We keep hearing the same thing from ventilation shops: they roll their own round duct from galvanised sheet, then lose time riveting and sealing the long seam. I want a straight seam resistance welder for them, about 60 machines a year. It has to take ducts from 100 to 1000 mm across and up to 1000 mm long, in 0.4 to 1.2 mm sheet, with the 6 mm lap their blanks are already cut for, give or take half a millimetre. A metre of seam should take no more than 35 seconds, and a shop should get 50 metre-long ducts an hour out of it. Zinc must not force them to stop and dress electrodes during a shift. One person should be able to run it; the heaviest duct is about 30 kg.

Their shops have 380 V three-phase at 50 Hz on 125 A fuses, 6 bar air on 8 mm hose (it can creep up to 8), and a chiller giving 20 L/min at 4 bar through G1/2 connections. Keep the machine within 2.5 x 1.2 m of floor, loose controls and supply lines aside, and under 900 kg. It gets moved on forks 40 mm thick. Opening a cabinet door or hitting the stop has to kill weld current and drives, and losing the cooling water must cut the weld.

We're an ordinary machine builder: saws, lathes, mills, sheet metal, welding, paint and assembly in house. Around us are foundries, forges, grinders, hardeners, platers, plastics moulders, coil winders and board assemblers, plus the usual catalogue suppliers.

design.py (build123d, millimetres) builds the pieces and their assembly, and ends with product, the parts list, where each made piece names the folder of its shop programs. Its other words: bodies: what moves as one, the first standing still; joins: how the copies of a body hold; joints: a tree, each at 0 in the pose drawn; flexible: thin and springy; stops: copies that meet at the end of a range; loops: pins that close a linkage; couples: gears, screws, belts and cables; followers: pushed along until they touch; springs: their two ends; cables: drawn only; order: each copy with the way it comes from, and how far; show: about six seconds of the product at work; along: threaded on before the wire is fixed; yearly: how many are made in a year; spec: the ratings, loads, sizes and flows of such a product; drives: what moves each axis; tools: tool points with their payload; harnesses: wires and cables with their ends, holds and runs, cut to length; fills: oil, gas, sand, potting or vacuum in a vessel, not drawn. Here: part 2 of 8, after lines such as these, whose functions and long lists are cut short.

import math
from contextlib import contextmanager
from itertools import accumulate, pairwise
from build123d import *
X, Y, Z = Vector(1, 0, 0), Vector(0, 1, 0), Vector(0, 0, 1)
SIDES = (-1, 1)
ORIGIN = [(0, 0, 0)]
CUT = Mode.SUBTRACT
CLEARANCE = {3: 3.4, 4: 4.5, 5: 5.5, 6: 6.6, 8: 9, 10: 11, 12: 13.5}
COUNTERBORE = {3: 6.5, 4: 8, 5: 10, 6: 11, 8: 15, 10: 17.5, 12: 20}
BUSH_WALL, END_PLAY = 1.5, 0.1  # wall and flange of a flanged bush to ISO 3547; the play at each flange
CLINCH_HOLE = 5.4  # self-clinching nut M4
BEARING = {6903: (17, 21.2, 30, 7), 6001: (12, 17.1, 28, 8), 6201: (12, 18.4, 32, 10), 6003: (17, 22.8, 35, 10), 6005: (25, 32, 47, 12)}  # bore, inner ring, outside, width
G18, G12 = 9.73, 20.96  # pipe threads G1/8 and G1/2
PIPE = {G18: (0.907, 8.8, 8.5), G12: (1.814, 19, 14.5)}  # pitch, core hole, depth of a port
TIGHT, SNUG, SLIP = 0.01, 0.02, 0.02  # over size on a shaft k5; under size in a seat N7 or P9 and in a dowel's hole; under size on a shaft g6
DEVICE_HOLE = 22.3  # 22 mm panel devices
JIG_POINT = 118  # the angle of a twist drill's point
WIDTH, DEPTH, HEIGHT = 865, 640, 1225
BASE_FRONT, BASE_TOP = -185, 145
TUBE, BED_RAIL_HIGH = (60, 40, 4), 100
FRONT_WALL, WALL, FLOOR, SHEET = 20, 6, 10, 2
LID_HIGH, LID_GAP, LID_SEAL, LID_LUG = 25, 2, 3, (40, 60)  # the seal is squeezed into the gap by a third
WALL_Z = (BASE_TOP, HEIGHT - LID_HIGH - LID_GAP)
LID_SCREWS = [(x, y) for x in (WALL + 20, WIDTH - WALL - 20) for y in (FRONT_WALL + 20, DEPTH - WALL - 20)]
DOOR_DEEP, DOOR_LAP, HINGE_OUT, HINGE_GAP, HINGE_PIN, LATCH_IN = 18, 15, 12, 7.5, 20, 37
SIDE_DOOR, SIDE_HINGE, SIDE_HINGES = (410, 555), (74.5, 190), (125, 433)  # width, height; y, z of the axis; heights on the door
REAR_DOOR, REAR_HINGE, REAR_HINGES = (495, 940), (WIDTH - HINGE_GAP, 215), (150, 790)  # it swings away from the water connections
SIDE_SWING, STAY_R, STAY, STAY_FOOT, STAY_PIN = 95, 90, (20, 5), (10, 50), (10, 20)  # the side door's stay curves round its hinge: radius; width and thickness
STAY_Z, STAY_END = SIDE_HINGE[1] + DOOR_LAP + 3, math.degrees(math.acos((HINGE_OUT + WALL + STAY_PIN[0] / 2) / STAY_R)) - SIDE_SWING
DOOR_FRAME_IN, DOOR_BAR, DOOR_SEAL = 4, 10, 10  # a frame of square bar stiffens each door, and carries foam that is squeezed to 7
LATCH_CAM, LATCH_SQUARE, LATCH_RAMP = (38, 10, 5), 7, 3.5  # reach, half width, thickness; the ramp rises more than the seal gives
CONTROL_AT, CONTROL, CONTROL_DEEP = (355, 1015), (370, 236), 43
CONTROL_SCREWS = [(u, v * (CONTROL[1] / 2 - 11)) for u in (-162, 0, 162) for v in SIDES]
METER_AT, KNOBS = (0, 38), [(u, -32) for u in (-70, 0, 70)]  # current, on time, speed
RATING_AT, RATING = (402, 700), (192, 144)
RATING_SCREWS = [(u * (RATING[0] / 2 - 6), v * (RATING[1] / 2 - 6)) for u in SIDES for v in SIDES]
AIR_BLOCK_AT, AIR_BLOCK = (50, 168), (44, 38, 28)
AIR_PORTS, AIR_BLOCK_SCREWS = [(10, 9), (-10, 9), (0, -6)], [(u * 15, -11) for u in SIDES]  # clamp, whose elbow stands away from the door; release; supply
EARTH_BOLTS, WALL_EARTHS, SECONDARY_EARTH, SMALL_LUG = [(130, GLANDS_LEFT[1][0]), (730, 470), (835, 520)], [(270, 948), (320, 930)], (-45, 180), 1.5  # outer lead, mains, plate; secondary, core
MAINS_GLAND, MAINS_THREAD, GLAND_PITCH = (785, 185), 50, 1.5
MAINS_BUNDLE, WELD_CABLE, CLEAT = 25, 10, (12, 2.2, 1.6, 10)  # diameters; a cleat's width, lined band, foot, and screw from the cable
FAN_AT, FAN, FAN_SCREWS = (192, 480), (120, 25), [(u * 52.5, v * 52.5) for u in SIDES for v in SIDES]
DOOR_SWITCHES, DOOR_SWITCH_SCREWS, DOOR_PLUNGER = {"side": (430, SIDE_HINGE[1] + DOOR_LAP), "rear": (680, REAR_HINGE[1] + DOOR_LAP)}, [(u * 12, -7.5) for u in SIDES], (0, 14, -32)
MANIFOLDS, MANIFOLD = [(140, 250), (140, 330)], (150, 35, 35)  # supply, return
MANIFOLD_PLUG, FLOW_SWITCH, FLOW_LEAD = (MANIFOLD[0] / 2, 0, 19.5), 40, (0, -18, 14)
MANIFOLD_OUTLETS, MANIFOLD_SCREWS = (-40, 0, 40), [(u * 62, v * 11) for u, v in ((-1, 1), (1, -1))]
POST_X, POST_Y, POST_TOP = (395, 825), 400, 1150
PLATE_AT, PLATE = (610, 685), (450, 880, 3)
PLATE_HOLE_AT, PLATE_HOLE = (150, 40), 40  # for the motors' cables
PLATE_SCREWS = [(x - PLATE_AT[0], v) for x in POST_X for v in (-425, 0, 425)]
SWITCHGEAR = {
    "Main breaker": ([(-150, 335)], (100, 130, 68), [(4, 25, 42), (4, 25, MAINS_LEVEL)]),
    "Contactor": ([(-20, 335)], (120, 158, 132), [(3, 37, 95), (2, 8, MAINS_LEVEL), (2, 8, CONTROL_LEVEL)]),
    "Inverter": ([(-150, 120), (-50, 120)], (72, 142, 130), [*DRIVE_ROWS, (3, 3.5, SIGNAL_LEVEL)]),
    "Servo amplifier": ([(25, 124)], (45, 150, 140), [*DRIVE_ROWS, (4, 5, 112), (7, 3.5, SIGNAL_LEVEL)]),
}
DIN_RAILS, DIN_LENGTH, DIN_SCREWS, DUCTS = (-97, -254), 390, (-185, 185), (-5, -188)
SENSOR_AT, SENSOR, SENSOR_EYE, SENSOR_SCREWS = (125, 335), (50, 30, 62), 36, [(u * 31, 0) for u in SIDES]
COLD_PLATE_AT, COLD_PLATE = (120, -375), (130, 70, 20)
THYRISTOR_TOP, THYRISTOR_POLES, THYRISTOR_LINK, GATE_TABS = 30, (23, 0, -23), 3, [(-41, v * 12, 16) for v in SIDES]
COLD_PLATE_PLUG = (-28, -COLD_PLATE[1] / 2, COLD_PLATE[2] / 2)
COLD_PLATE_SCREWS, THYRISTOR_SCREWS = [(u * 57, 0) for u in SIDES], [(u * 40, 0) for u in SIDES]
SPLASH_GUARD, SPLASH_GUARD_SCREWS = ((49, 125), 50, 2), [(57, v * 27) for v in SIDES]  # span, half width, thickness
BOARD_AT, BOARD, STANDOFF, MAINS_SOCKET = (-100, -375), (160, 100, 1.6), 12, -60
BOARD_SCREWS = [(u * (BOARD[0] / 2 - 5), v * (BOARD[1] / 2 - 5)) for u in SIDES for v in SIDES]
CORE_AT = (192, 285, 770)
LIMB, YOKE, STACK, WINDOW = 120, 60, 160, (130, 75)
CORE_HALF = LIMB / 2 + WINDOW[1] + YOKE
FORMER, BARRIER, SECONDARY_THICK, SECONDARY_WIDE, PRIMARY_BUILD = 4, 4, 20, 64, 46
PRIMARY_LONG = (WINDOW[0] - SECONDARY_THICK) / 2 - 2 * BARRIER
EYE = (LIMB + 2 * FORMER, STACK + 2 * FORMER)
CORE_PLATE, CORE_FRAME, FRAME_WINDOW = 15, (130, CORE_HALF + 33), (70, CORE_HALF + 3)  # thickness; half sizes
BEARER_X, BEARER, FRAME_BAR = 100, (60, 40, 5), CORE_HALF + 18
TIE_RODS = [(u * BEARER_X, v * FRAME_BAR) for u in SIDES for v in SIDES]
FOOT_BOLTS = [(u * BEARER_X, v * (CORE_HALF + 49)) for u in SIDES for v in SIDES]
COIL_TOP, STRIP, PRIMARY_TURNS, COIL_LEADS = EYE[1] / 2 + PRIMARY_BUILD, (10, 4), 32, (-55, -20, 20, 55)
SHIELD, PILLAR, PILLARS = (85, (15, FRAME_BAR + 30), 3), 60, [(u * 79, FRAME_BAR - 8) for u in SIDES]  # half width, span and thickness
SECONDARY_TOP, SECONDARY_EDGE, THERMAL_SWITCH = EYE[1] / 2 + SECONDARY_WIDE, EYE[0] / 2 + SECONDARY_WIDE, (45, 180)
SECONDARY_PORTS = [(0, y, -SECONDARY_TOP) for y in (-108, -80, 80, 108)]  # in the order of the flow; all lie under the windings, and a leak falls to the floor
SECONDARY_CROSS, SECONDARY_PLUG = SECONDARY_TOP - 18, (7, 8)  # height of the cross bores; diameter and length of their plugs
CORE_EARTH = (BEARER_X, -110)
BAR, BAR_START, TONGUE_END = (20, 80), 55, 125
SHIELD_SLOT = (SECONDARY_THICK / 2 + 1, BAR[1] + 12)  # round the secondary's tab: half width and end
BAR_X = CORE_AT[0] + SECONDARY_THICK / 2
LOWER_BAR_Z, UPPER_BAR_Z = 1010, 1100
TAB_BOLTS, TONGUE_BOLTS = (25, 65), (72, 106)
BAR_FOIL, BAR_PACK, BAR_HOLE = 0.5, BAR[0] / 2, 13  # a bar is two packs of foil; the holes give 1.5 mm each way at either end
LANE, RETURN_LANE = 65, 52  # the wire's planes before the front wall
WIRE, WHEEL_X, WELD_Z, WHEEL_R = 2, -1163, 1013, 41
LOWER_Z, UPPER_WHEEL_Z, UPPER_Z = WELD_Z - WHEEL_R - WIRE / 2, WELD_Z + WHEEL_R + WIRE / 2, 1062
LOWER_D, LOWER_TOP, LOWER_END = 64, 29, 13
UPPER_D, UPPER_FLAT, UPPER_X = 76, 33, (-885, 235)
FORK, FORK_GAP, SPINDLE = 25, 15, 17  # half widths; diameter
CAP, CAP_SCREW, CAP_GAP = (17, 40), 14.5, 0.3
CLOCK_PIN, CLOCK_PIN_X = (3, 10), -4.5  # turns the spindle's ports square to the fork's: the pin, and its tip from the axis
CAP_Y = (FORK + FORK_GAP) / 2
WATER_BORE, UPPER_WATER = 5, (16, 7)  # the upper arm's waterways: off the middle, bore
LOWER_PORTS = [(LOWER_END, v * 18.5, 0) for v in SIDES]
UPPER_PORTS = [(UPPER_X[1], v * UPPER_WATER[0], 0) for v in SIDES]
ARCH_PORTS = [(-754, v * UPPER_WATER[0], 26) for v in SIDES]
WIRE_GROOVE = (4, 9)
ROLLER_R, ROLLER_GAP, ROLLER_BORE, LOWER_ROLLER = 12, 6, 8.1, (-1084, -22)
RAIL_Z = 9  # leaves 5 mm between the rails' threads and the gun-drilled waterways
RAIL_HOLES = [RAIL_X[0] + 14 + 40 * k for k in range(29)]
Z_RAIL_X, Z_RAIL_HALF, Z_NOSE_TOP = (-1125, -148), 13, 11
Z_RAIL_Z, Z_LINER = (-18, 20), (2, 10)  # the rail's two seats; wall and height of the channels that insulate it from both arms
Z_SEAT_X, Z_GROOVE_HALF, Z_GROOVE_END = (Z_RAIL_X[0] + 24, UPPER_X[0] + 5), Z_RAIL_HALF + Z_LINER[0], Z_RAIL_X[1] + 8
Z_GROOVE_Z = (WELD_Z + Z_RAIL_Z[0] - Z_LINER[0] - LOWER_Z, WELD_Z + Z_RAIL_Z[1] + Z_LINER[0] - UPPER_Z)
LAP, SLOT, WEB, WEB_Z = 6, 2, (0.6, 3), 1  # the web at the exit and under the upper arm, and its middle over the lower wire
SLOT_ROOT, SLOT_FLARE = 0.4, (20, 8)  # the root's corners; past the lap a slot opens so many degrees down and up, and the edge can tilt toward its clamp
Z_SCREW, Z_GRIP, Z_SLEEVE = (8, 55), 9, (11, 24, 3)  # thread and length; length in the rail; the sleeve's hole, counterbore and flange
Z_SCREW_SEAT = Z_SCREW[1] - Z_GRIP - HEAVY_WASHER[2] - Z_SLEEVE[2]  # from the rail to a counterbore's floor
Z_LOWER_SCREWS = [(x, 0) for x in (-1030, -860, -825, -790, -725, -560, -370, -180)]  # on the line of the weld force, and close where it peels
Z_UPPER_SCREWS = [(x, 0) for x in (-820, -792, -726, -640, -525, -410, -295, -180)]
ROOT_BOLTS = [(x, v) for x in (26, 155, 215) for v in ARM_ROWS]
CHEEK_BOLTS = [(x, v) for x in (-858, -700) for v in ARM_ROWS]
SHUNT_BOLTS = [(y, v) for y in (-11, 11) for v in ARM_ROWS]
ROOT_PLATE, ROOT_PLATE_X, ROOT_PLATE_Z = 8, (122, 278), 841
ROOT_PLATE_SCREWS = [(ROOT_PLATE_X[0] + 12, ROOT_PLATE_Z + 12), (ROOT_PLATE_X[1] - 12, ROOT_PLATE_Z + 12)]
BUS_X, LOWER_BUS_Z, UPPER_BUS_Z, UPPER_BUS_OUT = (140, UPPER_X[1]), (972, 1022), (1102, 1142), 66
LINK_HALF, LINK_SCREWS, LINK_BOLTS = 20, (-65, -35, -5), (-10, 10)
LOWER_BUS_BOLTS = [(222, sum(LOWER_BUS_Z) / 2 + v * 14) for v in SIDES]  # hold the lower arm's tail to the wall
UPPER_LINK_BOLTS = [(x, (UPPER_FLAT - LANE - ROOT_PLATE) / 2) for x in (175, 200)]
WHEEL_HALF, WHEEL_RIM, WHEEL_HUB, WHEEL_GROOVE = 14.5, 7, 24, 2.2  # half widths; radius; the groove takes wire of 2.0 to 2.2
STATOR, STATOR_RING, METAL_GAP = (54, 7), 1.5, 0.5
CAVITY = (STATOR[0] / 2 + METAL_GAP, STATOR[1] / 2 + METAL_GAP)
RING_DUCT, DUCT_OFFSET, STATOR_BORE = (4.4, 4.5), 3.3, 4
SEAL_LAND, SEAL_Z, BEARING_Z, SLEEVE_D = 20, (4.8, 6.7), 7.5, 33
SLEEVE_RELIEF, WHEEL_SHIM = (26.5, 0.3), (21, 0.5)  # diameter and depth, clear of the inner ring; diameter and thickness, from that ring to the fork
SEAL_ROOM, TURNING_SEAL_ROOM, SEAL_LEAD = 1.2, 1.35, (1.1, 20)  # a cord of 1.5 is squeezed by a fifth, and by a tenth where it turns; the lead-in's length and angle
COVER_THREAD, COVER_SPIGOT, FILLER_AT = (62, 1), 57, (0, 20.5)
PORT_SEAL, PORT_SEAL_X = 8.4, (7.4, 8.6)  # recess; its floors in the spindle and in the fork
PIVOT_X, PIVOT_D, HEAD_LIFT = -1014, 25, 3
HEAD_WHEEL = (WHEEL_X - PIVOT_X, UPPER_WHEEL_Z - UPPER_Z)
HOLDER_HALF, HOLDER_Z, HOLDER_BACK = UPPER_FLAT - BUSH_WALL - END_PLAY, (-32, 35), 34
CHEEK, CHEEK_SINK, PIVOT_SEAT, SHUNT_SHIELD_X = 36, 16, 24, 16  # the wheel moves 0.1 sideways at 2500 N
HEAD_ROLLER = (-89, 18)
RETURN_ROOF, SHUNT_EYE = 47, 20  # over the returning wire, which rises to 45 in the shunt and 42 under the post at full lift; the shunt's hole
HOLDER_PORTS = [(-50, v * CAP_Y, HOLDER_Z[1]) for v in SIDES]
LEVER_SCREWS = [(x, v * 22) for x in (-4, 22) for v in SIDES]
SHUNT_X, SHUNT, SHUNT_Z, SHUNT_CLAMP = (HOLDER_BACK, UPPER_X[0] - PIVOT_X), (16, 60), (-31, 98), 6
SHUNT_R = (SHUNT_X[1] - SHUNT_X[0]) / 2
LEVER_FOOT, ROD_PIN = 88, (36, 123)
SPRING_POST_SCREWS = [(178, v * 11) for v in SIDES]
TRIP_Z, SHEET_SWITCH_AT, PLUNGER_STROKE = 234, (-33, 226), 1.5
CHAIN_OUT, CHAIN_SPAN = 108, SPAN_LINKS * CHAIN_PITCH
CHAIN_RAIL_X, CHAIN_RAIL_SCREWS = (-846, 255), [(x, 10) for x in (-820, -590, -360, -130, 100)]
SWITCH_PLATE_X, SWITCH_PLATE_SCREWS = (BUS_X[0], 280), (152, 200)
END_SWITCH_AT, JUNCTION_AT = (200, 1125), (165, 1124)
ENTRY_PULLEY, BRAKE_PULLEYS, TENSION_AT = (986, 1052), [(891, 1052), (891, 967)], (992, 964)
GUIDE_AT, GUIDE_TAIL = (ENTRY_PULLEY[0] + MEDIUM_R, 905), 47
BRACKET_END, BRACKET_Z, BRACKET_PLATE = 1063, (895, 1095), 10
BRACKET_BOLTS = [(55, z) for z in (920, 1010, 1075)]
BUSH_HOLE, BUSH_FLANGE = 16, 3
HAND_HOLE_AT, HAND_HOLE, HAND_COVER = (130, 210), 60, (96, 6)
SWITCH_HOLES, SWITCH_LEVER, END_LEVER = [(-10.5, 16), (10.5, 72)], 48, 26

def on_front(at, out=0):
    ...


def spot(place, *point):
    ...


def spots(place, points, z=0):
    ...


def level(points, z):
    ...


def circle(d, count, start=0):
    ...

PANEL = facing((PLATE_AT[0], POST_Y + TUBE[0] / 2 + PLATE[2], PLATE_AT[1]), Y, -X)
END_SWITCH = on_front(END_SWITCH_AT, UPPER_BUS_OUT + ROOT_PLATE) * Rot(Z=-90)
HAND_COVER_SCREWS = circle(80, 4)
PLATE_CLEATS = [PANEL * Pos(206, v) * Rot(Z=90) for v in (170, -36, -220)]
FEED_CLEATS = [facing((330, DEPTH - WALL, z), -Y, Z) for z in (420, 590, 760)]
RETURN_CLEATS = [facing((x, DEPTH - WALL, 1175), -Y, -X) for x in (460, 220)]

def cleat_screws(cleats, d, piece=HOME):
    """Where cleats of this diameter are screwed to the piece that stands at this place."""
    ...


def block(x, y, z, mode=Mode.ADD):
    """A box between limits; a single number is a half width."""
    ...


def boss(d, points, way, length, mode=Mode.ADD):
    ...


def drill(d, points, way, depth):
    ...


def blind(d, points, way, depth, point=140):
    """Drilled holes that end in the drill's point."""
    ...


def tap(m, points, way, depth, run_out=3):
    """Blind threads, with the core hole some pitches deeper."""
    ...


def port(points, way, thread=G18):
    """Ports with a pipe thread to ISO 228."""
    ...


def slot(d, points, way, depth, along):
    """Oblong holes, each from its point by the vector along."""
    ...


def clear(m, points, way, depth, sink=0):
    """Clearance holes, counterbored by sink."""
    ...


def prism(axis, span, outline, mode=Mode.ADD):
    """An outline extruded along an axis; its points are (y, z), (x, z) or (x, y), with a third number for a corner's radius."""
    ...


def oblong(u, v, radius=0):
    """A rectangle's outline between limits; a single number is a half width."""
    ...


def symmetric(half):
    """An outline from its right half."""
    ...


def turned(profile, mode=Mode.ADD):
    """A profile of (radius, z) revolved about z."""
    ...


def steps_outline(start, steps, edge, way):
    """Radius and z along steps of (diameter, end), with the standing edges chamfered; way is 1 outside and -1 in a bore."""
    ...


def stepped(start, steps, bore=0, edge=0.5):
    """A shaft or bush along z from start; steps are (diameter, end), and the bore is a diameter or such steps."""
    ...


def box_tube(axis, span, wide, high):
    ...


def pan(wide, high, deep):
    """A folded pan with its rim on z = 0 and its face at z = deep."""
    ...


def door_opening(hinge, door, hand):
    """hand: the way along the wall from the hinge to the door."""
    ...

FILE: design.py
def make_rear_wall():
    with BuildPart() as p:
        block((WALL, WIDTH - WALL), (-WALL, 0), WALL_Z)
        prism("y", (-WALL, 0), door_opening(REAR_HINGE, REAR_DOOR, -1), CUT)
        drill(30, [(x, 0, z) for x, z in MANIFOLDS], -Y, WALL)
        drill(MAINS_THREAD, [(MAINS_GLAND[0], 0, MAINS_GLAND[1])], -Y, WALL)
        drill(5, cleat_screws(FEED_CLEATS + RETURN_CLEATS, WELD_CABLE, Pos(0, DEPTH)), Y, WALL)
        clear(6, [(x + u, 0, z + v) for x, z in MANIFOLDS for u, v in MANIFOLD_SCREWS], -Y, WALL)
        for (x, z), holes in ((FAN_AT, FAN_SCREWS), (DOOR_SWITCHES["rear"], DOOR_SWITCH_SCREWS)):
            drill(4, [(x + u, 0, z + v) for u, v in holes], -Y, WALL)
        with BuildSketch(Plane.XZ):  # air enters through the fan, and leaves above the transformer
            for at, columns in ((FAN_AT, 1), ((FAN_AT[0], 1040), 2)):
                with Locations(at):
                    with GridLocations(105, 16, columns, 6):
                        SlotOverall(90, 8)
        extrude(amount=WALL, mode=CUT)
    return p.part


def make_bearer():  # a channel with its back up
    (wide, high, wall), span = BEARER, (FRONT_WALL - CORE_AT[1], DEPTH - WALL - CORE_AT[1])
    with BuildPart() as p:
        block(wide / 2, span, (-high, 0))
        block(wide / 2 - wall, span, (-high, -wall), CUT)
        drill(12, [(0, y, 0) for _, y in FOOT_BOLTS[:2]], -Z, wall)
    return p.part


def make_panel_post():
    with BuildPart() as p:
        box_tube("z", (BASE_TOP + FLOOR, POST_TOP), TUBE[1], TUBE[0])
        drill(6, [(0, TUBE[0] / 2, PLATE_AT[1] + v) for _, v in PLATE_SCREWS[:3]], -Y, TUBE[2])
    return p.part


def make_lid_lug():  # with the lid off, it takes an eye bolt to lift the bare cabinet; the whole machine goes on forks
    with BuildPart() as p:
        block(LID_LUG[0] / 2, LID_LUG[0] / 2, (-LID_LUG[1], 0))
        tap(8, [(0, 0, 0)], -Z, 18)
    return p.part


def make_lid():
    with BuildPart() as p:
        pan(WIDTH, DEPTH, LID_HIGH)
        clear(8, [(x - WIDTH / 2, y - DEPTH / 2, LID_HIGH) for x, y in LID_SCREWS], -Z, SHEET)
    return p.part


def door(size):
    with BuildPart() as p:
        pan(*size, DOOR_DEEP)
        drill(DEVICE_HOLE, [(LATCH_IN - size[0] / 2, 0, DOOR_DEEP)], -Z, SHEET)
    return p.part


def make_side_door():
    return door(SIDE_DOOR)


def make_rear_door():
    return door(REAR_DOOR)


def door_bar(long):
    with BuildPart() as p:
        block(long / 2, DOOR_BAR / 2, (-DOOR_BAR, 0))
    return p.part


def make_door_stile(size):
    return door_bar(size[1] - 2 * DOOR_FRAME_IN)


def make_door_rail(size):
    return door_bar(size[0] - 2 * (DOOR_FRAME_IN + DOOR_BAR))


def make_door_stay():
    """Swings in over the sill; its pin meets the wall's inside when the door is open. Zero on the hinge's axis"""
    skin = HINGE_OUT - 1 - DOOR_DEEP + SHEET
    with BuildPart() as p:
        with BuildSketch():
            SlotArc(Edge.make_circle(STAY_R, start_angle=STAY_END, end_angle=86), STAY[0])
            with Locations((skin, STAY_R)):
                Rectangle(*STAY_FOOT, align=(Align.MIN, Align.CENTER))
        extrude(amount=STAY[1], dir=Z)
        drill(STAY_PIN[0] - SNUG, level(circle(2 * STAY_R, 1, STAY_END), 0), Z, STAY[1])
    return p.part


def make_latch_cam():
    """On the handle's square; its bevels draw the door against the seal"""
    reach, half, thick = LATCH_CAM
    with BuildPart() as p:
        prism("z", (-thick, 0), [(-reach, -half), (half, -half, 4), (half, half, 4), (-reach, half)])
        block(LATCH_SQUARE / 2 + 0.15, LATCH_SQUARE / 2 + 0.15, (-thick, 0), CUT)
        for side in SIDES:
            prism("x", (-reach, -20), [(side * half, -LATCH_RAMP), (side * half, 0), (side * 2, 0)], CUT)
    return p.part


def make_hand_cover():
    with BuildPart() as p:
        stepped(0, [HAND_COVER], edge=0)
        clear(5, level(HAND_COVER_SCREWS, 0), Z, HAND_COVER[1])
    return p.part


def make_control_collar():
    with BuildPart() as p:
        pan(*CONTROL, CONTROL_DEEP)
        prism("z", (CONTROL_DEEP - SHEET, CONTROL_DEEP), oblong(CONTROL[0] / 2 - 22, CONTROL[1] / 2 - 22, 6), CUT)
        drill(CLINCH_HOLE, level(CONTROL_SCREWS, CONTROL_DEEP), -Z, SHEET)
    return p.part


def make_control_panel():
    with BuildPart() as p:
        prism("z", (0, SHEET), oblong(CONTROL[0] / 2 - 2, CONTROL[1] / 2 - 2, 3))
        clear(4, level(CONTROL_SCREWS, 0), Z, SHEET)
        drill(DEVICE_HOLE, level(KNOBS, 0), Z, SHEET)
        block(46, (METER_AT[1] - 22.5, METER_AT[1] + 22.5), (0, SHEET), CUT)  # cutout 92 x 45
    return p.part


def make_rating_plate():
    with BuildPart() as p:
        prism("z", (0, 1), oblong(RATING[0] / 2, RATING[1] / 2, 3))
        clear(3, level(RATING_SCREWS, 0), Z, 1)
    return p.part


def make_pulley_bracket():
    with BuildPart() as p:
        block((BRACKET_PLATE, BRACKET_END - WIDTH), (0, BRACKET_PLATE), (0, BRACKET_Z[1] - BRACKET_Z[0]))
        drill(BUSH_HOLE, [(x - WIDTH, 0, z - BRACKET_Z[0]) for x, z in (ENTRY_PULLEY, TENSION_AT, *BRAKE_PULLEYS)], Y, BRACKET_PLATE)
        clear(6, [(GUIDE_AT[0] - WIDTH, 0, GUIDE_AT[1] - BRACKET_Z[0])], Y, BRACKET_PLATE)
    return p.part


def make_bracket_foot():
    with BuildPart() as p:
        block((0, BRACKET_PLATE), (0, 70), (0, BRACKET_Z[1] - BRACKET_Z[0]))
        clear(6, [(0, y, z - BRACKET_Z[0]) for y, z in BRACKET_BOLTS], X, BRACKET_PLATE)
    return p.part


# ---- Services
def ears(size):
    """The two screws of a device on the mounting plate."""
    return [(0, v * (size[1] / 2 + 6)) for v in SIDES]


def make_mounting_plate():
    devices = [(x + u, y + v) for places, size, _ in SWITCHGEAR.values() for x, y in places for u, v in ears(size)]
    rails = [(u, v) for u in DIN_SCREWS for v in DIN_RAILS + DUCTS]
    with BuildPart() as p:
        prism("z", (-PLATE[2], 0), oblong(PLATE[0] / 2, PLATE[1] / 2, 4))
        clear(6, level(PLATE_SCREWS, 0), -Z, PLATE[2])
        drill(4, level(devices + rails, 0) + spots(Pos(*SENSOR_AT), SENSOR_SCREWS), -Z, PLATE[2])
        drill(PLATE_HOLE, [(*PLATE_HOLE_AT, 0)], -Z, PLATE[2])
        drill(5, spots(Pos(*COLD_PLATE_AT), COLD_PLATE_SCREWS) + cleat_screws(PLATE_CLEATS, WELD_CABLE, PANEL), -Z, PLATE[2])
        drill(4.2, spots(Pos(*BOARD_AT), BOARD_SCREWS), -Z, PLATE[2])
    return p.part


def make_cold_plate():
    long, wide, thick = COLD_PLATE
    mouths = [(long / 2, v * 14, thick / 2) for v in SIDES]
    with BuildPart() as p:
        block(long / 2, wide / 2, (0, thick))
        clear(5, level(COLD_PLATE_SCREWS, thick), -Z, thick)
        tap(5, level(THYRISTOR_SCREWS, thick), -Z, 12)
        tap(4, level(SPLASH_GUARD_SCREWS, thick), -Z, 9)
        blind(PIPE[G18][1], mouths, -X, 98, JIG_POINT)
        port(mouths, -X)
        blind(7, [COLD_PLATE_PLUG], Y, 55, JIG_POINT)
        port([COLD_PLATE_PLUG], Y)
    return p.part


def make_splash_guard():  # parts the cold plate's fittings from the thyristors' terminals
    span, half, thick = SPLASH_GUARD
    with BuildPart() as p:
        prism("z", (0, thick), oblong(span, half, 5))
        clear(4, level(SPLASH_GUARD_SCREWS, 0), Z, thick)
        drill(COUNTERBORE[5], [(*COLD_PLATE_SCREWS[1], 0)], Z, thick)
    return p.part


def make_thyristor_link():  # joins one thyristor's anode to the other's cathode
    with BuildPart() as p:
        prism("z", (0, THYRISTOR_LINK), oblong((THYRISTOR_POLES[2] - 8, THYRISTOR_POLES[1] + 8), 8, 4))
        clear(6, [(u, 0, 0) for u in THYRISTOR_POLES[1:]], Z, THYRISTOR_LINK)
    return p.part


def make_weld_board():
    with BuildPart() as p:
        block(BOARD[0] / 2, BOARD[1] / 2, (0, BOARD[2]))
        drill(3.2, level(BOARD_SCREWS, 0), Z, BOARD[2])
    return p.part


def make_water_manifold():
    long, wide, thick = MANIFOLD
    outlets = [(u, 0, thick) for u in MANIFOLD_OUTLETS]
    with BuildPart() as p:
        block(long / 2, wide / 2, (0, thick))
        port([(0, 0, 0)], Z, G12)  # G1/2 port
        blind(PIPE[G18][1], [MANIFOLD_PLUG], -X, long / 2 + 46, JIG_POINT)
        port([MANIFOLD_PLUG], -X)
        drill(7, outlets, -Z, thick - MANIFOLD_PLUG[2])
        port(outlets, -Z)
        tap(6, level(MANIFOLD_SCREWS, 0), Z, 12)
    return p.part


def make_air_block():
    with BuildPart() as p:
        block(AIR_BLOCK[0] / 2, AIR_BLOCK[1] / 2, (0, AIR_BLOCK[2]))
        drill(8.8, level(AIR_PORTS, 0), Z, AIR_BLOCK[2])
        drill(G18, level(AIR_PORTS, 0), Z, 8.5)  # G1/8 ports
        drill(G18, level(AIR_PORTS, AIR_BLOCK[2]), -Z, 8.5)
        clear(5, level(AIR_BLOCK_SCREWS, AIR_BLOCK[2]), -Z, AIR_BLOCK[2], 8.5)
    return p.part


# ---- Transformer and bars
def make_core():
    with BuildPart() as p:
        block((-WINDOW[0] / 2 - YOKE, WINDOW[0] / 2), CORE_HALF, STACK / 2)
        for side in SIDES:
            block(WINDOW[0] / 2, (side * LIMB / 2, side * (LIMB / 2 + WINDOW[1])), STACK / 2, CUT)
    return p.part


def make_core_yoke():
    with BuildPart() as p:
        block((0, YOKE), CORE_HALF, STACK / 2)
    return p.part


def make_coil_former():
    with BuildPart() as p:
        prism("x", WINDOW[0] / 2, oblong(EYE[0] / 2 - 0.1, EYE[1] / 2 - 0.1, 5.9))
        prism("x", WINDOW[0] / 2, oblong(LIMB / 2 + 0.9, STACK / 2 + 0.9, 2.9), CUT)
    return p.part


def pancake(long, build, corner):
    prism("x", long / 2, oblong(EYE[0] / 2 + build, EYE[1] / 2 + build, corner))
    prism("x", long / 2, oblong(EYE[0] / 2, EYE[1] / 2, 6), CUT)


def make_primary_coil():
    """Two double pancakes, 32 turns of 10 x 4 strip in all, so that both ends lie outside; the two coils are in series. It is cast in epoxy, 2 mm thick at the least, so no path creeps from it to secondary or core."""
    with BuildPart() as p:
        pancake(PRIMARY_LONG, PRIMARY_BUILD, PRIMARY_BUILD + 6)
    return p.part


def make_coil_barrier():
    with BuildPart() as p:
        pancake(BARRIER, SECONDARY_WIDE + 4, 20)
    return p.part


def make_secondary():
    """One turn, slit between its two tabs. Water goes up and down each leg."""
    half = SECONDARY_THICK / 2
    with BuildPart() as p:
        halves = []
        for side, z in zip(SIDES, (LOWER_BAR_Z, UPPER_BAR_Z)):
            tab = z - CORE_AT[2] + BAR[1] / 2
            halves.append([(side * y, *rest) for y, *rest in ((0, tab), (5 + BAR[1], tab, 4), (5 + BAR[1], SECONDARY_TOP, 6.5), (SECONDARY_EDGE, SECONDARY_TOP, 12), (SECONDARY_EDGE, -SECONDARY_TOP, 12))])
        prism("x", half, halves[0] + halves[1][::-1])
        prism("x", half, oblong(EYE[0] / 2, EYE[1] / 2, 6), CUT)
        block(half, 5, (0, UPPER_BAR_Z), CUT)
        drill(10, [(half, side * y, z - CORE_AT[2]) for side, z in zip(SIDES, (LOWER_BAR_Z, UPPER_BAR_Z)) for y in TAB_BOLTS], -X, SECONDARY_THICK)
        blind(8, SECONDARY_PORTS, Z, SECONDARY_TOP + SECONDARY_CROSS + 5)
        port(SECONDARY_PORTS, Z)
        for side in SIDES:
            blind(SECONDARY_PLUG[0], [(0, side * SECONDARY_EDGE, SECONDARY_CROSS)], -side * Y, SECONDARY_EDGE - SECONDARY_PORTS[2][1] + 6, JIG_POINT)
        tap(4, [(-half, *THERMAL_SWITCH)], X, 8)
        tap(6, [(half, *SECONDARY_EARTH)], -X, 12)
    return p.part


def make_secondary_plug():
    d, long = SECONDARY_PLUG
    with BuildPart() as p:
        stepped(-long, [(d - 0.05, 0)], edge=0.3)
    return p.part


def make_core_clamp():
    """Presses core and yoke onto the foot, and carries the primary's terminals. It is bare on the core and under the nuts, so its earth wire serves core and foot too."""
    with BuildPart() as p:
        prism("z", (0, CORE_PLATE), oblong(*CORE_FRAME, 12))
        prism("z", (0, CORE_PLATE), oblong(*FRAME_WINDOW, 8), CUT)
        clear(12, level(TIE_RODS, 0), Z, CORE_PLATE)
        clear(8, [(x, FRAME_BAR, 0) for x in COIL_LEADS], Z, CORE_PLATE)
        tap(4, level(PILLARS, CORE_PLATE), -Z, 9)
        drill(6, [(*CORE_EARTH, 0)], Z, CORE_PLATE)
    return p.part


def make_core_foot():
    """Its four ears are bolted to the bearers."""
    ear = FOOT_BOLTS[-1][1] + 17
    end = symmetric([(CORE_FRAME[0], ear, 10), (FRAME_WINDOW[0], ear, 10), (FRAME_WINDOW[0], CORE_FRAME[1], 8)])
    with BuildPart() as p:
        prism("z", (-CORE_PLATE, 0), end + [(-x, -y, r) for x, y, r in end])
        prism("z", (-CORE_PLATE, 0), oblong(*FRAME_WINDOW, 8), CUT)
        drill(12, level(TIE_RODS, 0), -Z, CORE_PLATE)
        clear(10, level(FOOT_BOLTS, 0), -Z, CORE_PLATE)
    return p.part


def make_coil_lead():
    """Brazed to the end of a coil's strip, and coated with epoxy over the braze and as far as its pad; zero at its terminal."""
    wide, thick = STRIP
    half = [(wide / 2, 25 - FRAME_BAR), (wide / 2, -20, 4), (10, -12, 4), (10, 10, 5)]
    with BuildPart() as p:
        prism("z", (0, thick), symmetric(half))
        clear(8, [(0, 0, 0)], Z, thick)
    return p.part


def make_series_link():
    with BuildPart() as p:
        prism("z", (0, STRIP[1]), oblong(COIL_LEADS[2] + 12, 10, 5))
        clear(8, [(x, 0, 0) for x in COIL_LEADS[1:3]], Z, STRIP[1])
    return p.part


def make_terminal_shield():
    """Roofs the primary's leads and terminals against drips, hoses and hands; it forks round the secondary's tab."""
    (half, (front, back), thick), (gap, end) = SHIELD, SHIELD_SLOT
    with BuildPart() as p:
        prism("z", (0, thick), symmetric([(gap, end, 4), (gap, front, 4), (half, front, 8), (half, back, 8)]))
        clear(4, level(PILLARS, 0), Z, thick)
    return p.part


def bar_bolts(side):
    """y, z of a bar's bolts: the lower bar's side is -1."""
    tongue, tab = (LOWER_BUS_Z, LOWER_BAR_Z) if side < 0 else (UPPER_BUS_Z, UPPER_BAR_Z)
    return [(y, sum(tongue) / 2 - tab) for y in TONGUE_BOLTS] + [(CORE_AT[1] + side * y, 0) for y in TAB_BOLTS]


def busbar(side):
    """A pack of foils, pressure-welded at its ends; between them it gives to where the transformer stands."""
    with BuildPart() as p:
        block((0, BAR_PACK), (BAR_START, max(y for y, _ in bar_bolts(side)) + 20), BAR[1] / 2)
        drill(BAR_HOLE, [(0, y, z) for y, z in bar_bolts(side)], X, BAR_PACK)
    return p.part


def make_lower_busbar():
    return busbar(-1)


def make_upper_busbar():
    return busbar(1)


# ---- Arm roots; zero on the wall's face, level with the upper arm's axis
def make_root_insulator():
    left, right = ROOT_PLATE_X
    with BuildPart() as p:
        prism("y", (-ROOT_PLATE, 0), [(left, ROOT_PLATE_Z - UPPER_Z, 2), (right, ROOT_PLATE_Z - UPPER_Z, 2), (right, UPPER_FLAT, 2), (2, UPPER_FLAT, 2), (2, -UPPER_FLAT, 2), (left, -UPPER_FLAT, 5)])
        prism("y", (-ROOT_PLATE, 0), oblong((BUS_X[0] - 2, BAR_X + 2), (LOWER_BUS_Z[0] - 2 - UPPER_Z, LOWER_BUS_Z[1] + 2 - UPPER_Z), 5), CUT)
        clear(12, [(x, 0, v) for x, v in ROOT_BOLTS] + [(x, 0, z - UPPER_Z) for x, z in LOWER_BUS_BOLTS], -Y, ROOT_PLATE)
        clear(6, [(x, 0, z - UPPER_Z) for x, z in ROOT_PLATE_SCREWS], -Y, ROOT_PLATE)
    return p.part


def make_arm_pad():
    with BuildPart() as p:
        block((2, 62), (UPPER_FLAT - LANE, -ROOT_PLATE), UPPER_FLAT)
        clear(12, [(x, -ROOT_PLATE, v) for x, v in ROOT_BOLTS[:2]], -Y, LANE)
    return p.part


def make_upper_link():
    """Lies behind the upper arm, and carries the current down to it."""
    top = UPPER_BUS_Z[0] - UPPER_Z
    with BuildPart() as p:
        block(BUS_X, (UPPER_FLAT - LANE, -ROOT_PLATE), (-UPPER_FLAT, top))
        clear(12, [(x, -ROOT_PLATE, v) for x, v in ROOT_BOLTS[2:]], -Y, LANE)
        tap(10, level(UPPER_LINK_BOLTS, top), -Z, 21)
    return p.part


def bus_block(front, span):
    """A block before the wall, with a tongue that reaches through it to the busbar."""
    low, high = (z - UPPER_Z for z in span)
    prism("z", (low, high), [(BUS_X[0], -front), (BUS_X[1], -front), (BUS_X[1], -ROOT_PLATE), (BAR_X, -ROOT_PLATE), (BAR_X, TONGUE_END), (BUS_X[0], TONGUE_END)])
    tap(10, [(BAR_X, y, (low + high) / 2) for y in TONGUE_BOLTS], -X, 21)


def make_upper_bus_block():
    """The wires pass under its nose."""
    with BuildPart() as p:
        bus_block(UPPER_BUS_OUT, UPPER_BUS_Z)
        clear(10, level(UPPER_LINK_BOLTS, UPPER_BUS_Z[0] - UPPER_Z), Z, UPPER_BUS_Z[1] - UPPER_BUS_Z[0])
        tap(5, [(x, -UPPER_BUS_OUT, END_SWITCH_AT[1] - UPPER_Z) for x in SWITCH_PLATE_SCREWS], Y, 12)
        tips = [spot(END_SWITCH, *SWITCH_HOLES[0], -ROOT_PLATE), on_front(JUNCTION_AT, UPPER_BUS_OUT).position]
        drill(10, [tip - UPPER_Z * Z for tip in tips], Y, 3)  # keep the screws of switch and junction box off the copper
    return p.part


def make_lower_bus_block():
    with BuildPart() as p:
        bus_block(LANE + UPPER_FLAT, LOWER_BUS_Z)
        tap(10, [(x, -ROOT_PLATE, z - UPPER_Z) for x, z in LOWER_BUS_BOLTS], -Y, 21)
        clear(8, [(BUS_X[1], y - LANE, sum(LOWER_BUS_Z) / 2 - UPPER_Z) for y in LINK_BOLTS], -X, BUS_X[1] - BUS_X[0], 10)
    return p.part


# ---- Arms
def make_lower_link():
    """Carries the current from the lower arm's tail to its bus block."""
    low, high = (z - LOWER_Z for z in LOWER_BUS_Z)
    with BuildPart() as p:
        prism("y", LINK_HALF, [(-80, LOWER_TOP), (85, LOWER_TOP, 12), (112, low), (BUS_X[0], low), (BUS_X[0], high), (-80, high)])
        clear(8, [(x, 0, high) for x in LINK_SCREWS], -Z, high - LOWER_TOP, 9)
        tap(8, [(BUS_X[0], y, (low + high) / 2) for y in LINK_BOLTS], -X, 17)
    return p.part


def fork_slots(x, roller):
    """The outlines of the slots for a wheel and its guide roller."""
    return [oblong((x - 20, x + WHEEL_R + 4), FORK_GAP, 6.5), oblong((x, roller[0] + ROLLER_R + 7), ROLLER_GAP, 5.5)]


def fork(x, z, roller):
    """The slots, the spindle's half seat with the recesses of its port seals, and the threads for its caps."""
    for outline in fork_slots(x, roller):
        prism("z", (z - 60, z + 60), outline, CUT)
    drill(SPINDLE, [(x, -FORK, z)], Y, 2 * FORK)
    drill(PORT_SEAL, [(x, v * CAP_Y, z) for v in SIDES], X, PORT_SEAL_X[1])
    tap(5, [(x, u * CAP_Y, z + v * CAP_SCREW) for u in SIDES for v in SIDES], X, 15)
    drill(8 - SNUG, [(roller[0], -40, roller[1])], Y, 80)


def z_groove(start):
    """The outline of an arm's groove for the Z-rail, open at the arm's front end."""
    return oblong((start - 20, Z_GROOVE_END), Z_GROOVE_HALF, 6.5)

def z_seat(start, floor, way, points):
    """The groove that lines the Z-rail up, and the holes for its sleeved screws; way is 1 if the arm lies above it"""
    prism("z", (floor, floor - way * Z_LINER[1]), z_groove(start), CUT)
    drill(Z_SLEEVE[0], level(points, floor), way * Z, UPPER_D)
    drill(Z_SLEEVE[1], level(points, floor + way * (Z_SCREW_SEAT - Z_LINER[0])), way * Z, UPPER_D)


def make_lower_arm():
    with BuildPart() as p:
        boss(LOWER_D, [(WHEEL_X, 0, 0)], X, LOWER_END - WHEEL_X)
        block((WHEEL_X, LOWER_END), FORK, (-LOWER_D, LOWER_TOP), Mode.INTERSECT)
        fork(WHEEL_X, 0, LOWER_ROLLER)
        for side in SIDES:  # beds for mini rail 15
            tap(3, [(x, side * FORK, RAIL_Z) for x in RAIL_HOLES], -side * Y, 8.5)
        z_seat(WHEEL_X, Z_GROOVE_Z[0], -1, Z_LOWER_SCREWS)
        tap(8, [(x, 0, LOWER_TOP) for x in LINK_SCREWS], -Z, 19)
        drill(WATER_BORE, [(WHEEL_X, v * CAP_Y, 0) for v in SIDES], X, LOWER_END - WHEEL_X)  # gun-drilled from both ends, 120 diameters each
        port(LOWER_PORTS, -X)
    return p.part


def make_upper_arm():
    start, end = UPPER_X
    with BuildPart() as p:
        boss(UPPER_D, [(start, 0, 0)], X, end - start)
        block(UPPER_X, UPPER_FLAT, UPPER_FLAT, Mode.INTERSECT)
        block(UPPER_X, WIRE_GROOVE[0] / 2, (UPPER_FLAT - WIRE_GROOVE[1], UPPER_FLAT), CUT)  # the fresh wire's groove
        clear(12, [(x, -UPPER_FLAT, v) for x, v in ROOT_BOLTS], Y, 2 * UPPER_FLAT, 13)
        z_seat(start, Z_GROOVE_Z[1], 1, Z_UPPER_SCREWS)
        tap(10, [(x, UPPER_FLAT, v) for x, v in CHEEK_BOLTS], -Y, 23)
        drill(8.5, [(x, UPPER_FLAT, v) for x, v in CHEEK_BOLTS[:2]], -Y, 2 * UPPER_FLAT)
        tap(8, [(start, y, v) for y, v in SHUNT_BOLTS], X, 15)
        tap(10, [(PIVOT_X + x, y, UPPER_FLAT) for x, y in SPRING_POST_SCREWS], -Z, 20)
        tap(5, [(x, -UPPER_FLAT, v) for x, v in CHAIN_RAIL_SCREWS], Y, 12)
        blind(UPPER_WATER[1], UPPER_PORTS, -X, end - ARCH_PORTS[0][0] + 5)
        port(UPPER_PORTS, -X)
        drill(18, ARCH_PORTS, Z, 10)
        port(ARCH_PORTS, -Z)
        drill(6, ARCH_PORTS, -Z, ARCH_PORTS[0][2])
    return p.part


def z_slot(side, web, over=1):
    """y, z round the slot of the front (-1) or rear edge, where the web is so thick."""
    floor = WEB_Z - side * (web + SLOT) / 2 - SLOT / 2
    roof, root, mouth = floor + SLOT, -LAP / 2, Z_RAIL_HALF + over
    down, up = ((mouth - LAP / 2) * math.tan(math.radians(angle)) for angle in SLOT_FLARE)
    below = [(mouth, floor - down), (LAP / 2, floor), (root + SLOT_ROOT, floor), (root, floor + SLOT_ROOT)]
    above = [(root, roof - SLOT_ROOT), (root + SLOT_ROOT, roof), (LAP / 2, roof), (mouth, roof + up)]
    return [(side * y, z) for y, z in below + above]


def z_rail_outline():
    (nose, tail), (low, high), (sole, back) = Z_RAIL_X, Z_RAIL_Z, Z_SEAT_X
    return [(nose, -6), (sole, low), (tail, low), (tail, high), (back, high), (back, Z_NOSE_TOP), (nose + 3, Z_NOSE_TOP), (nose, 8)]


def make_z_rail():
    """Two slots, open to either side, overlap by the lap: level under the upper arm, then closing in toward the wheels. The lower arm hangs from it."""
    (nose, tail), knee = Z_RAIL_X, UPPER_X[0]
    with BuildPart() as p:
        prism("y", Z_RAIL_HALF, z_rail_outline())
        for side in SIDES:
            for x, web in ((nose, WEB[0]), (knee, WEB[1]), (tail, WEB[1])):
                with BuildSketch(Plane.YZ.offset(x)):
                    Polygon(*z_slot(side, web), align=None)
            loft(ruled=True, mode=CUT)
        tap(Z_SCREW[0], level(Z_LOWER_SCREWS, Z_RAIL_Z[0]), Z, Z_GRIP + 1.5, 1.7)
        tap(Z_SCREW[0], level(Z_UPPER_SCREWS, Z_RAIL_Z[1]), -Z, Z_GRIP + 1.5, 1.7)
    return p.part


def z_insulator(start, points):
    """A channel between the Z-rail and an arm, so that no current passes the weld by way of the rail; zero on its floor."""
    wall, high = Z_LINER
    with BuildPart() as p:
        block((start, Z_RAIL_X[1]), Z_GROOVE_HALF - SLIP, (-wall, high - wall))
        block((start, Z_RAIL_X[1]), Z_RAIL_HALF + SLIP, (0, high), CUT)
        clear(Z_SCREW[0], level(points, 0), -Z, wall)
    return p.part


def make_lower_z_insulator():
    return z_insulator(Z_SEAT_X[0], Z_LOWER_SCREWS)


def make_upper_z_insulator():
    return z_insulator(Z_SEAT_X[1], Z_UPPER_SCREWS)


def make_screw_sleeve():
    """Under its heavy washer the flange bears 48 N/mm2 from a screw tightened to 14 kN"""
    hole, counterbore, flange = Z_SLEEVE
    with BuildPart() as p:
        stepped(Z_LINER[0] + 1 - Z_SCREW_SEAT, [(hole - 0.1, 0), (counterbore - 0.5, flange)], 8.2, 0.3)
    return p.part


def wall_bush(long):
    with BuildPart() as p:
        stepped(-long, [(BUSH_HOLE - 0.1, 0), (26, BUSH_FLANGE)], 12.2, 0.3)
    return p.part


def make_insulating_bush():
    return wall_bush(4.5)


def make_root_bush():  # lines the whole hole of an arm's bolt
    return wall_bush(FRONT_WALL - 0.5)


# ---- Electrode wheels: the rim turns round a water-cooled disc, and liquid metal between their nickel-plated faces carries the current
def wheel_side(r):
    """The wheel's half width at a radius."""
    return WHEEL_HALF - (WHEEL_HALF - WHEEL_RIM) * (r - WHEEL_HUB) / (WHEEL_R - WHEEL_HUB)


def wheel_hub():  # lip, the seal's recess and the seat of the bearing's sleeve
    return steps_outline(CAVITY[1], [(SEAL_LAND + 0.4, SEAL_Z[0]), (SEAL_LAND + 2 * TURNING_SEAL_ROOM, SEAL_Z[1]), (SLEEVE_D, WHEEL_HALF)], 0.2, -1)


def make_wheel():
    (r, z), thread = CAVITY, COVER_THREAD[0] / 2
    outside = [(WHEEL_HUB, WHEEL_HALF), (WHEEL_R, WHEEL_RIM, 4.5), (WHEEL_R, -WHEEL_RIM, 4.5), (thread, -wheel_side(thread))]
    cavity = [(thread, -z - 2), (thread + 0.2, -z - 2), (thread + 0.2, -z), (r, -z), (r, z)]
    with BuildPart() as p:
        turned(outside + cavity + wheel_hub())
        Torus(WHEEL_R + (WHEEL_GROOVE - WIRE) / 2, WHEEL_GROOVE / 2, mode=CUT)
    return p.part


def make_wheel_cover():
    """Screws into the wheel until its spigot seats; 2 ml of gallium-indium-tin are filled in through the tapped hole, whose screw is set in sealant"""
    thread, seat = COVER_THREAD[0] / 2, CAVITY[1]
    outside = [(WHEEL_HUB, WHEEL_HALF), (thread, wheel_side(thread)), (thread, seat + SEAL_ROOM + 0.6), (thread - 0.6, seat + SEAL_ROOM), (COVER_SPIGOT / 2, seat + SEAL_ROOM), (COVER_SPIGOT / 2, seat)]
    with BuildPart() as p:
        turned([(r, -z) for r, z in outside + wheel_hub()])
        blind(3, level(circle(2 * FILLER_AT[1], 2), -WHEEL_HALF), Z, 3)  # for a pin spanner
        drill(4, [(*FILLER_AT, -WHEEL_HALF)], Z, WHEEL_HALF)
    return p.part


def make_wheel_spindle():
    """Water enters at one end, rises to the duct under the stator's ring, goes round both ways and leaves by the other end"""
    half, disc, (lead, angle) = STATOR[1] / 2, STATOR[0] - 2 * STATOR_RING - 0.1, SEAL_LEAD
    with BuildPart() as p:
        end = steps_outline(BEARING_Z, [(SPINDLE, FORK)], 0.3, 1)[2:] + [(0, FORK)]
        lead_in = [(SEAL_LAND / 2, BEARING_Z - lead), (SEAL_LAND / 2 - lead * math.tan(math.radians(angle)), BEARING_Z)]
        flank = [(disc / 2, half), (SEAL_LAND / 2, half), *lead_in, (SPINDLE / 2, BEARING_Z), *end]
        turned([(r, -z) for r, z in flank[::-1]] + flank)
        turned(oblong((disc / 2 - RING_DUCT[1], disc), RING_DUCT[0] / 2), CUT)
        for side in SIDES:
            x = side * DUCT_OFFSET
            blind(WATER_BORE, [(x, 0, side * FORK)], -side * Z, FORK + 2.5)
            drill(STATOR_BORE, [(x, 0, 0)], side * X, disc)
            drill(4.5, [(x, 0, side * CAP_Y)], X, SPINDLE)
            drill(PORT_SEAL, [(PORT_SEAL_X[0], 0, side * CAP_Y)], X, SPINDLE)
        blind(CLOCK_PIN[0] + 0.1, [(-SPINDLE / 2, 0, CAP_Y)], X, SPINDLE / 2 + CLOCK_PIN_X + 1, JIG_POINT)
    return p.part


def make_stator_ring():  # brazed over the spindle's duct, and nickel-plated with it, seams and all
    with BuildPart() as p:
        stepped(-STATOR[1] / 2, [(STATOR[0], STATOR[1] / 2)], STATOR[0] - 2 * STATOR_RING, 0.3)
    return p.part


def make_spindle_plug():
    with BuildPart() as p:
        stepped(-2.5, [(WATER_BORE - 0.05, 0)], edge=0.2)
    return p.part


def make_bearing_sleeve():  # keeps the current out of the balls, and the seal in its recess; bonded in, so that its bore stays true
    floor, (*_, outside, wide), (relief, deep) = BEARING_Z - SEAL_Z[1], BEARING[6903], SLEEVE_RELIEF
    with BuildPart() as p:
        stepped(-floor, [(SLEEVE_D - SLIP, wide)], [(SEAL_LAND + 0.4, -deep), (relief, 0), (outside - TIGHT, wide)], 0.1)
    return p.part


def make_wheel_shim():
    """A side load goes from the sleeve's floor through the bearing and this ring into the fork"""
    with BuildPart() as p:
        stepped(0, [WHEEL_SHIM], SPINDLE + 0.2, 0)
    return p.part


def make_spindle_cap():
    with BuildPart() as p:
        prism("y", (FORK - FORK_GAP) / 2, oblong((-CAP[0], -CAP_GAP), CAP[1] / 2))
        drill(SPINDLE, [(0, -FORK, 0)], Y, 2 * FORK)
        clear(5, [(-CAP[0], 0, v * CAP_SCREW) for v in SIDES], X, CAP[0])
    return p.part


def make_pinned_cap():
    """Its heel is screwed down on the fork first, so that its pin stands square; the other screw then clamps the spindle."""
    with BuildPart() as p:
        prism("y", (FORK - FORK_GAP) / 2, [(-CAP[0], -CAP[1] / 2), (0, -CAP[1] / 2), (0, 0), (-CAP_GAP, 0), (-CAP_GAP, CAP[1] / 2), (-CAP[0], CAP[1] / 2)])
        drill(SPINDLE, [(0, -FORK, 0)], Y, 2 * FORK)
        clear(5, [(-CAP[0], 0, v * CAP_SCREW) for v in SIDES], X, CAP[0])
        drill(CLOCK_PIN[0] - SNUG, ORIGIN, -X, CAP[0])
    return p.part


def grooved(r, low, high, at=0):
    """A rim from low to high, with a groove in which the wire's middle runs on the radius r."""
    return [(r + 1.5, low), (r + 2, low + 0.5), (r + 2, at - 2.6), (r - WIRE / 2, at - 0.6), (r - WIRE / 2, at + 0.6), (r + 2, at + 2.6), (r + 2, high - 0.5), (r + 1.5, high)]


def make_guide_roller():
    half = ROLLER_GAP - 0.2
    with BuildPart() as p:
        turned(grooved(ROLLER_R, -half, half) + steps_outline(-half, [(ROLLER_BORE, half)], 0.3, -1)[::-1])
    return p.part


# ---- Head
def make_holder():
    (x, z), (low, high) = HEAD_WHEEL, HOLDER_Z
    plan = [(x, FORK), (-71, FORK, 11), (-64, HOLDER_HALF), (HOLDER_BACK, HOLDER_HALF)]
    with BuildPart() as p:
        prism("y", HOLDER_HALF, [(x, low), (HOLDER_BACK, low), (HOLDER_BACK, high), (-109, high), (-109, 16), (x, 16)])
        prism("z", HOLDER_Z, [(u, -v, *r) for u, v, *r in plan] + plan[::-1], Mode.INTERSECT)
        fork(x, z, HEAD_ROLLER)
        block((x, HOLDER_BACK), 3, (high - 10, high), CUT)  # both wires pass here
        drill(PIVOT_D + 2 * BUSH_WALL, [(0, -HOLDER_HALF, 0)], Y, 2 * HOLDER_HALF)
        tap(8, level(LEVER_SCREWS, high), -Z, 14, 2)
        tap(8, [(HOLDER_BACK, y, v) for y, v in SHUNT_BOLTS], -X, 15)
        drill(WATER_BORE, [(x, v * CAP_Y, z) for v in SIDES], X, HOLDER_PORTS[0][0] - x)
        blind(6, HOLDER_PORTS, -Z, high - z + 3)
        port(HOLDER_PORTS, -Z)
    return p.part


def make_head_cheek():  # carries the pivot from the arm's rear flat
    back, end = UPPER_FLAT + CHEEK, CHEEK_BOLTS[-1][0] - PIVOT_X + 20
    with BuildPart() as p:
        prism("y", (UPPER_FLAT, back), [(-30, -UPPER_FLAT, 20), (end, -UPPER_FLAT, 4), (end, UPPER_FLAT, 4), (-30, UPPER_FLAT, 20)])
        drill(PIVOT_SEAT, [(0, back, 0)], -Y, CHEEK)
        clear(10, [(x - PIVOT_X, back, v) for x, v in CHEEK_BOLTS], -Y, CHEEK, CHEEK_SINK)
        tap(4, [(sum(SHUNT_X) / 2 + SHUNT_SHIELD_X + u * 14, back, 22) for u in SIDES], -Y, 9)
    return p.part


def make_shunt_shield():
    with BuildPart() as p:
        prism("y", (0, 2), [(-30, 14, 2), (30, 14, 2), (30, 84, 28), (-30, 84, 28)])
        clear(4, [(u * 14, 0, 22) for u in SIDES], Y, 2)
    return p.part


def make_pivot_pin():
    """Its screw draws it into the cheek until it is flush behind; its nose carries the chain's idler."""
    nose = CHAIN_OUT - LANE + 3.8
    with BuildPart() as p:
        stepped(-UPPER_FLAT - CHEEK, [(PIVOT_SEAT + SNUG, -UPPER_FLAT), (PIVOT_D - 0.05, UPPER_FLAT), (34, UPPER_FLAT + 3), (16, CHAIN_OUT - LANE - 4), (12 + TIGHT, nose)])
        tap(8, [(0, 0, -UPPER_FLAT - CHEEK)], Z, 16)
        tap(6, [(0, 0, nose)], -Z, 12)
    return p.part


def make_end_washer():
    with BuildPart() as p:
        stepped(0, [(30, 3)], CLEARANCE[8])
    return p.part


def make_shunt():
    """A pack of 160 soft foils of 0.1, pressure-welded under the clamps and loose in the arch, where each bends alone: 8 N/mm2 for a degree of the head's lift. The foils are drawn as one"""
    centre = SHUNT_Z[1] - SHUNT_R
    with BuildPart() as p:
        with BuildSketch(Plane.XZ):
            for r, mode in ((SHUNT_R, Mode.ADD), (SHUNT_R - SHUNT[0], CUT)):
                with BuildLine():
                    ThreePointArc((r, centre), (0, centre + r), (-r, centre))
                    Polyline((-r, centre), (-r, SHUNT_Z[0]), (r, SHUNT_Z[0]), (r, centre))
                make_face(mode=mode)
        extrude(amount=SHUNT[1] / 2, both=True)
        clear(8, [(-SHUNT_R, y, v) for y, v in SHUNT_BOLTS], X, 2 * SHUNT_R)
        drill(SHUNT_EYE, [(-SHUNT_R, 0, RETURN_ROOF - SHUNT_EYE / 2)], X, 2 * SHUNT_R)  # the wires pass
    return p.part


def make_shunt_clamp():
    with BuildPart() as p:
        prism("x", SHUNT_CLAMP / 2, oblong(SHUNT[1] / 2, 26, 2))
        clear(8, [(-SHUNT_CLAMP / 2, y, v) for y, v in SHUNT_BOLTS], X, SHUNT_CLAMP)
    return p.part


def make_head_lever():
    """Stands on the holder; the spring pushes at its clevis, and its tip carries the trip screw."""
    foot, (pin_x, pin_z) = HOLDER_Z[1], ROD_PIN
    with BuildPart() as p:
        prism("y", 30, [(-14, foot), (HOLDER_BACK - 1, foot), (HOLDER_BACK - 1, LEVER_FOOT - 8), (30, LEVER_FOOT), (-14, LEVER_FOOT)])
        prism("y", 14, [(-11, LEVER_FOOT), (22, LEVER_FOOT), (22, pin_z - 16), (48, pin_z - 16), (48, pin_z + 17), (22, pin_z + 17), (22, 213), (-11, 213)])
        block((11, 22), 8, (213, TRIP_Z + 8))
        block((22, 48), 5.1, (pin_z - 16, pin_z + 17), CUT)
        slot(8.1, [(pin_x, -14, pin_z - 0.5)], Y, 28, 3 * Z)
        block((-14, HOLDER_BACK), 5, (foot, RETURN_ROOF), CUT)  # the returning wire passes
        drill(CLEARANCE[8], level(LEVER_SCREWS, foot), Z, LEVER_FOOT - foot)
        drill(5, [(11, 0, TRIP_Z)], X, 11)
    return p.part
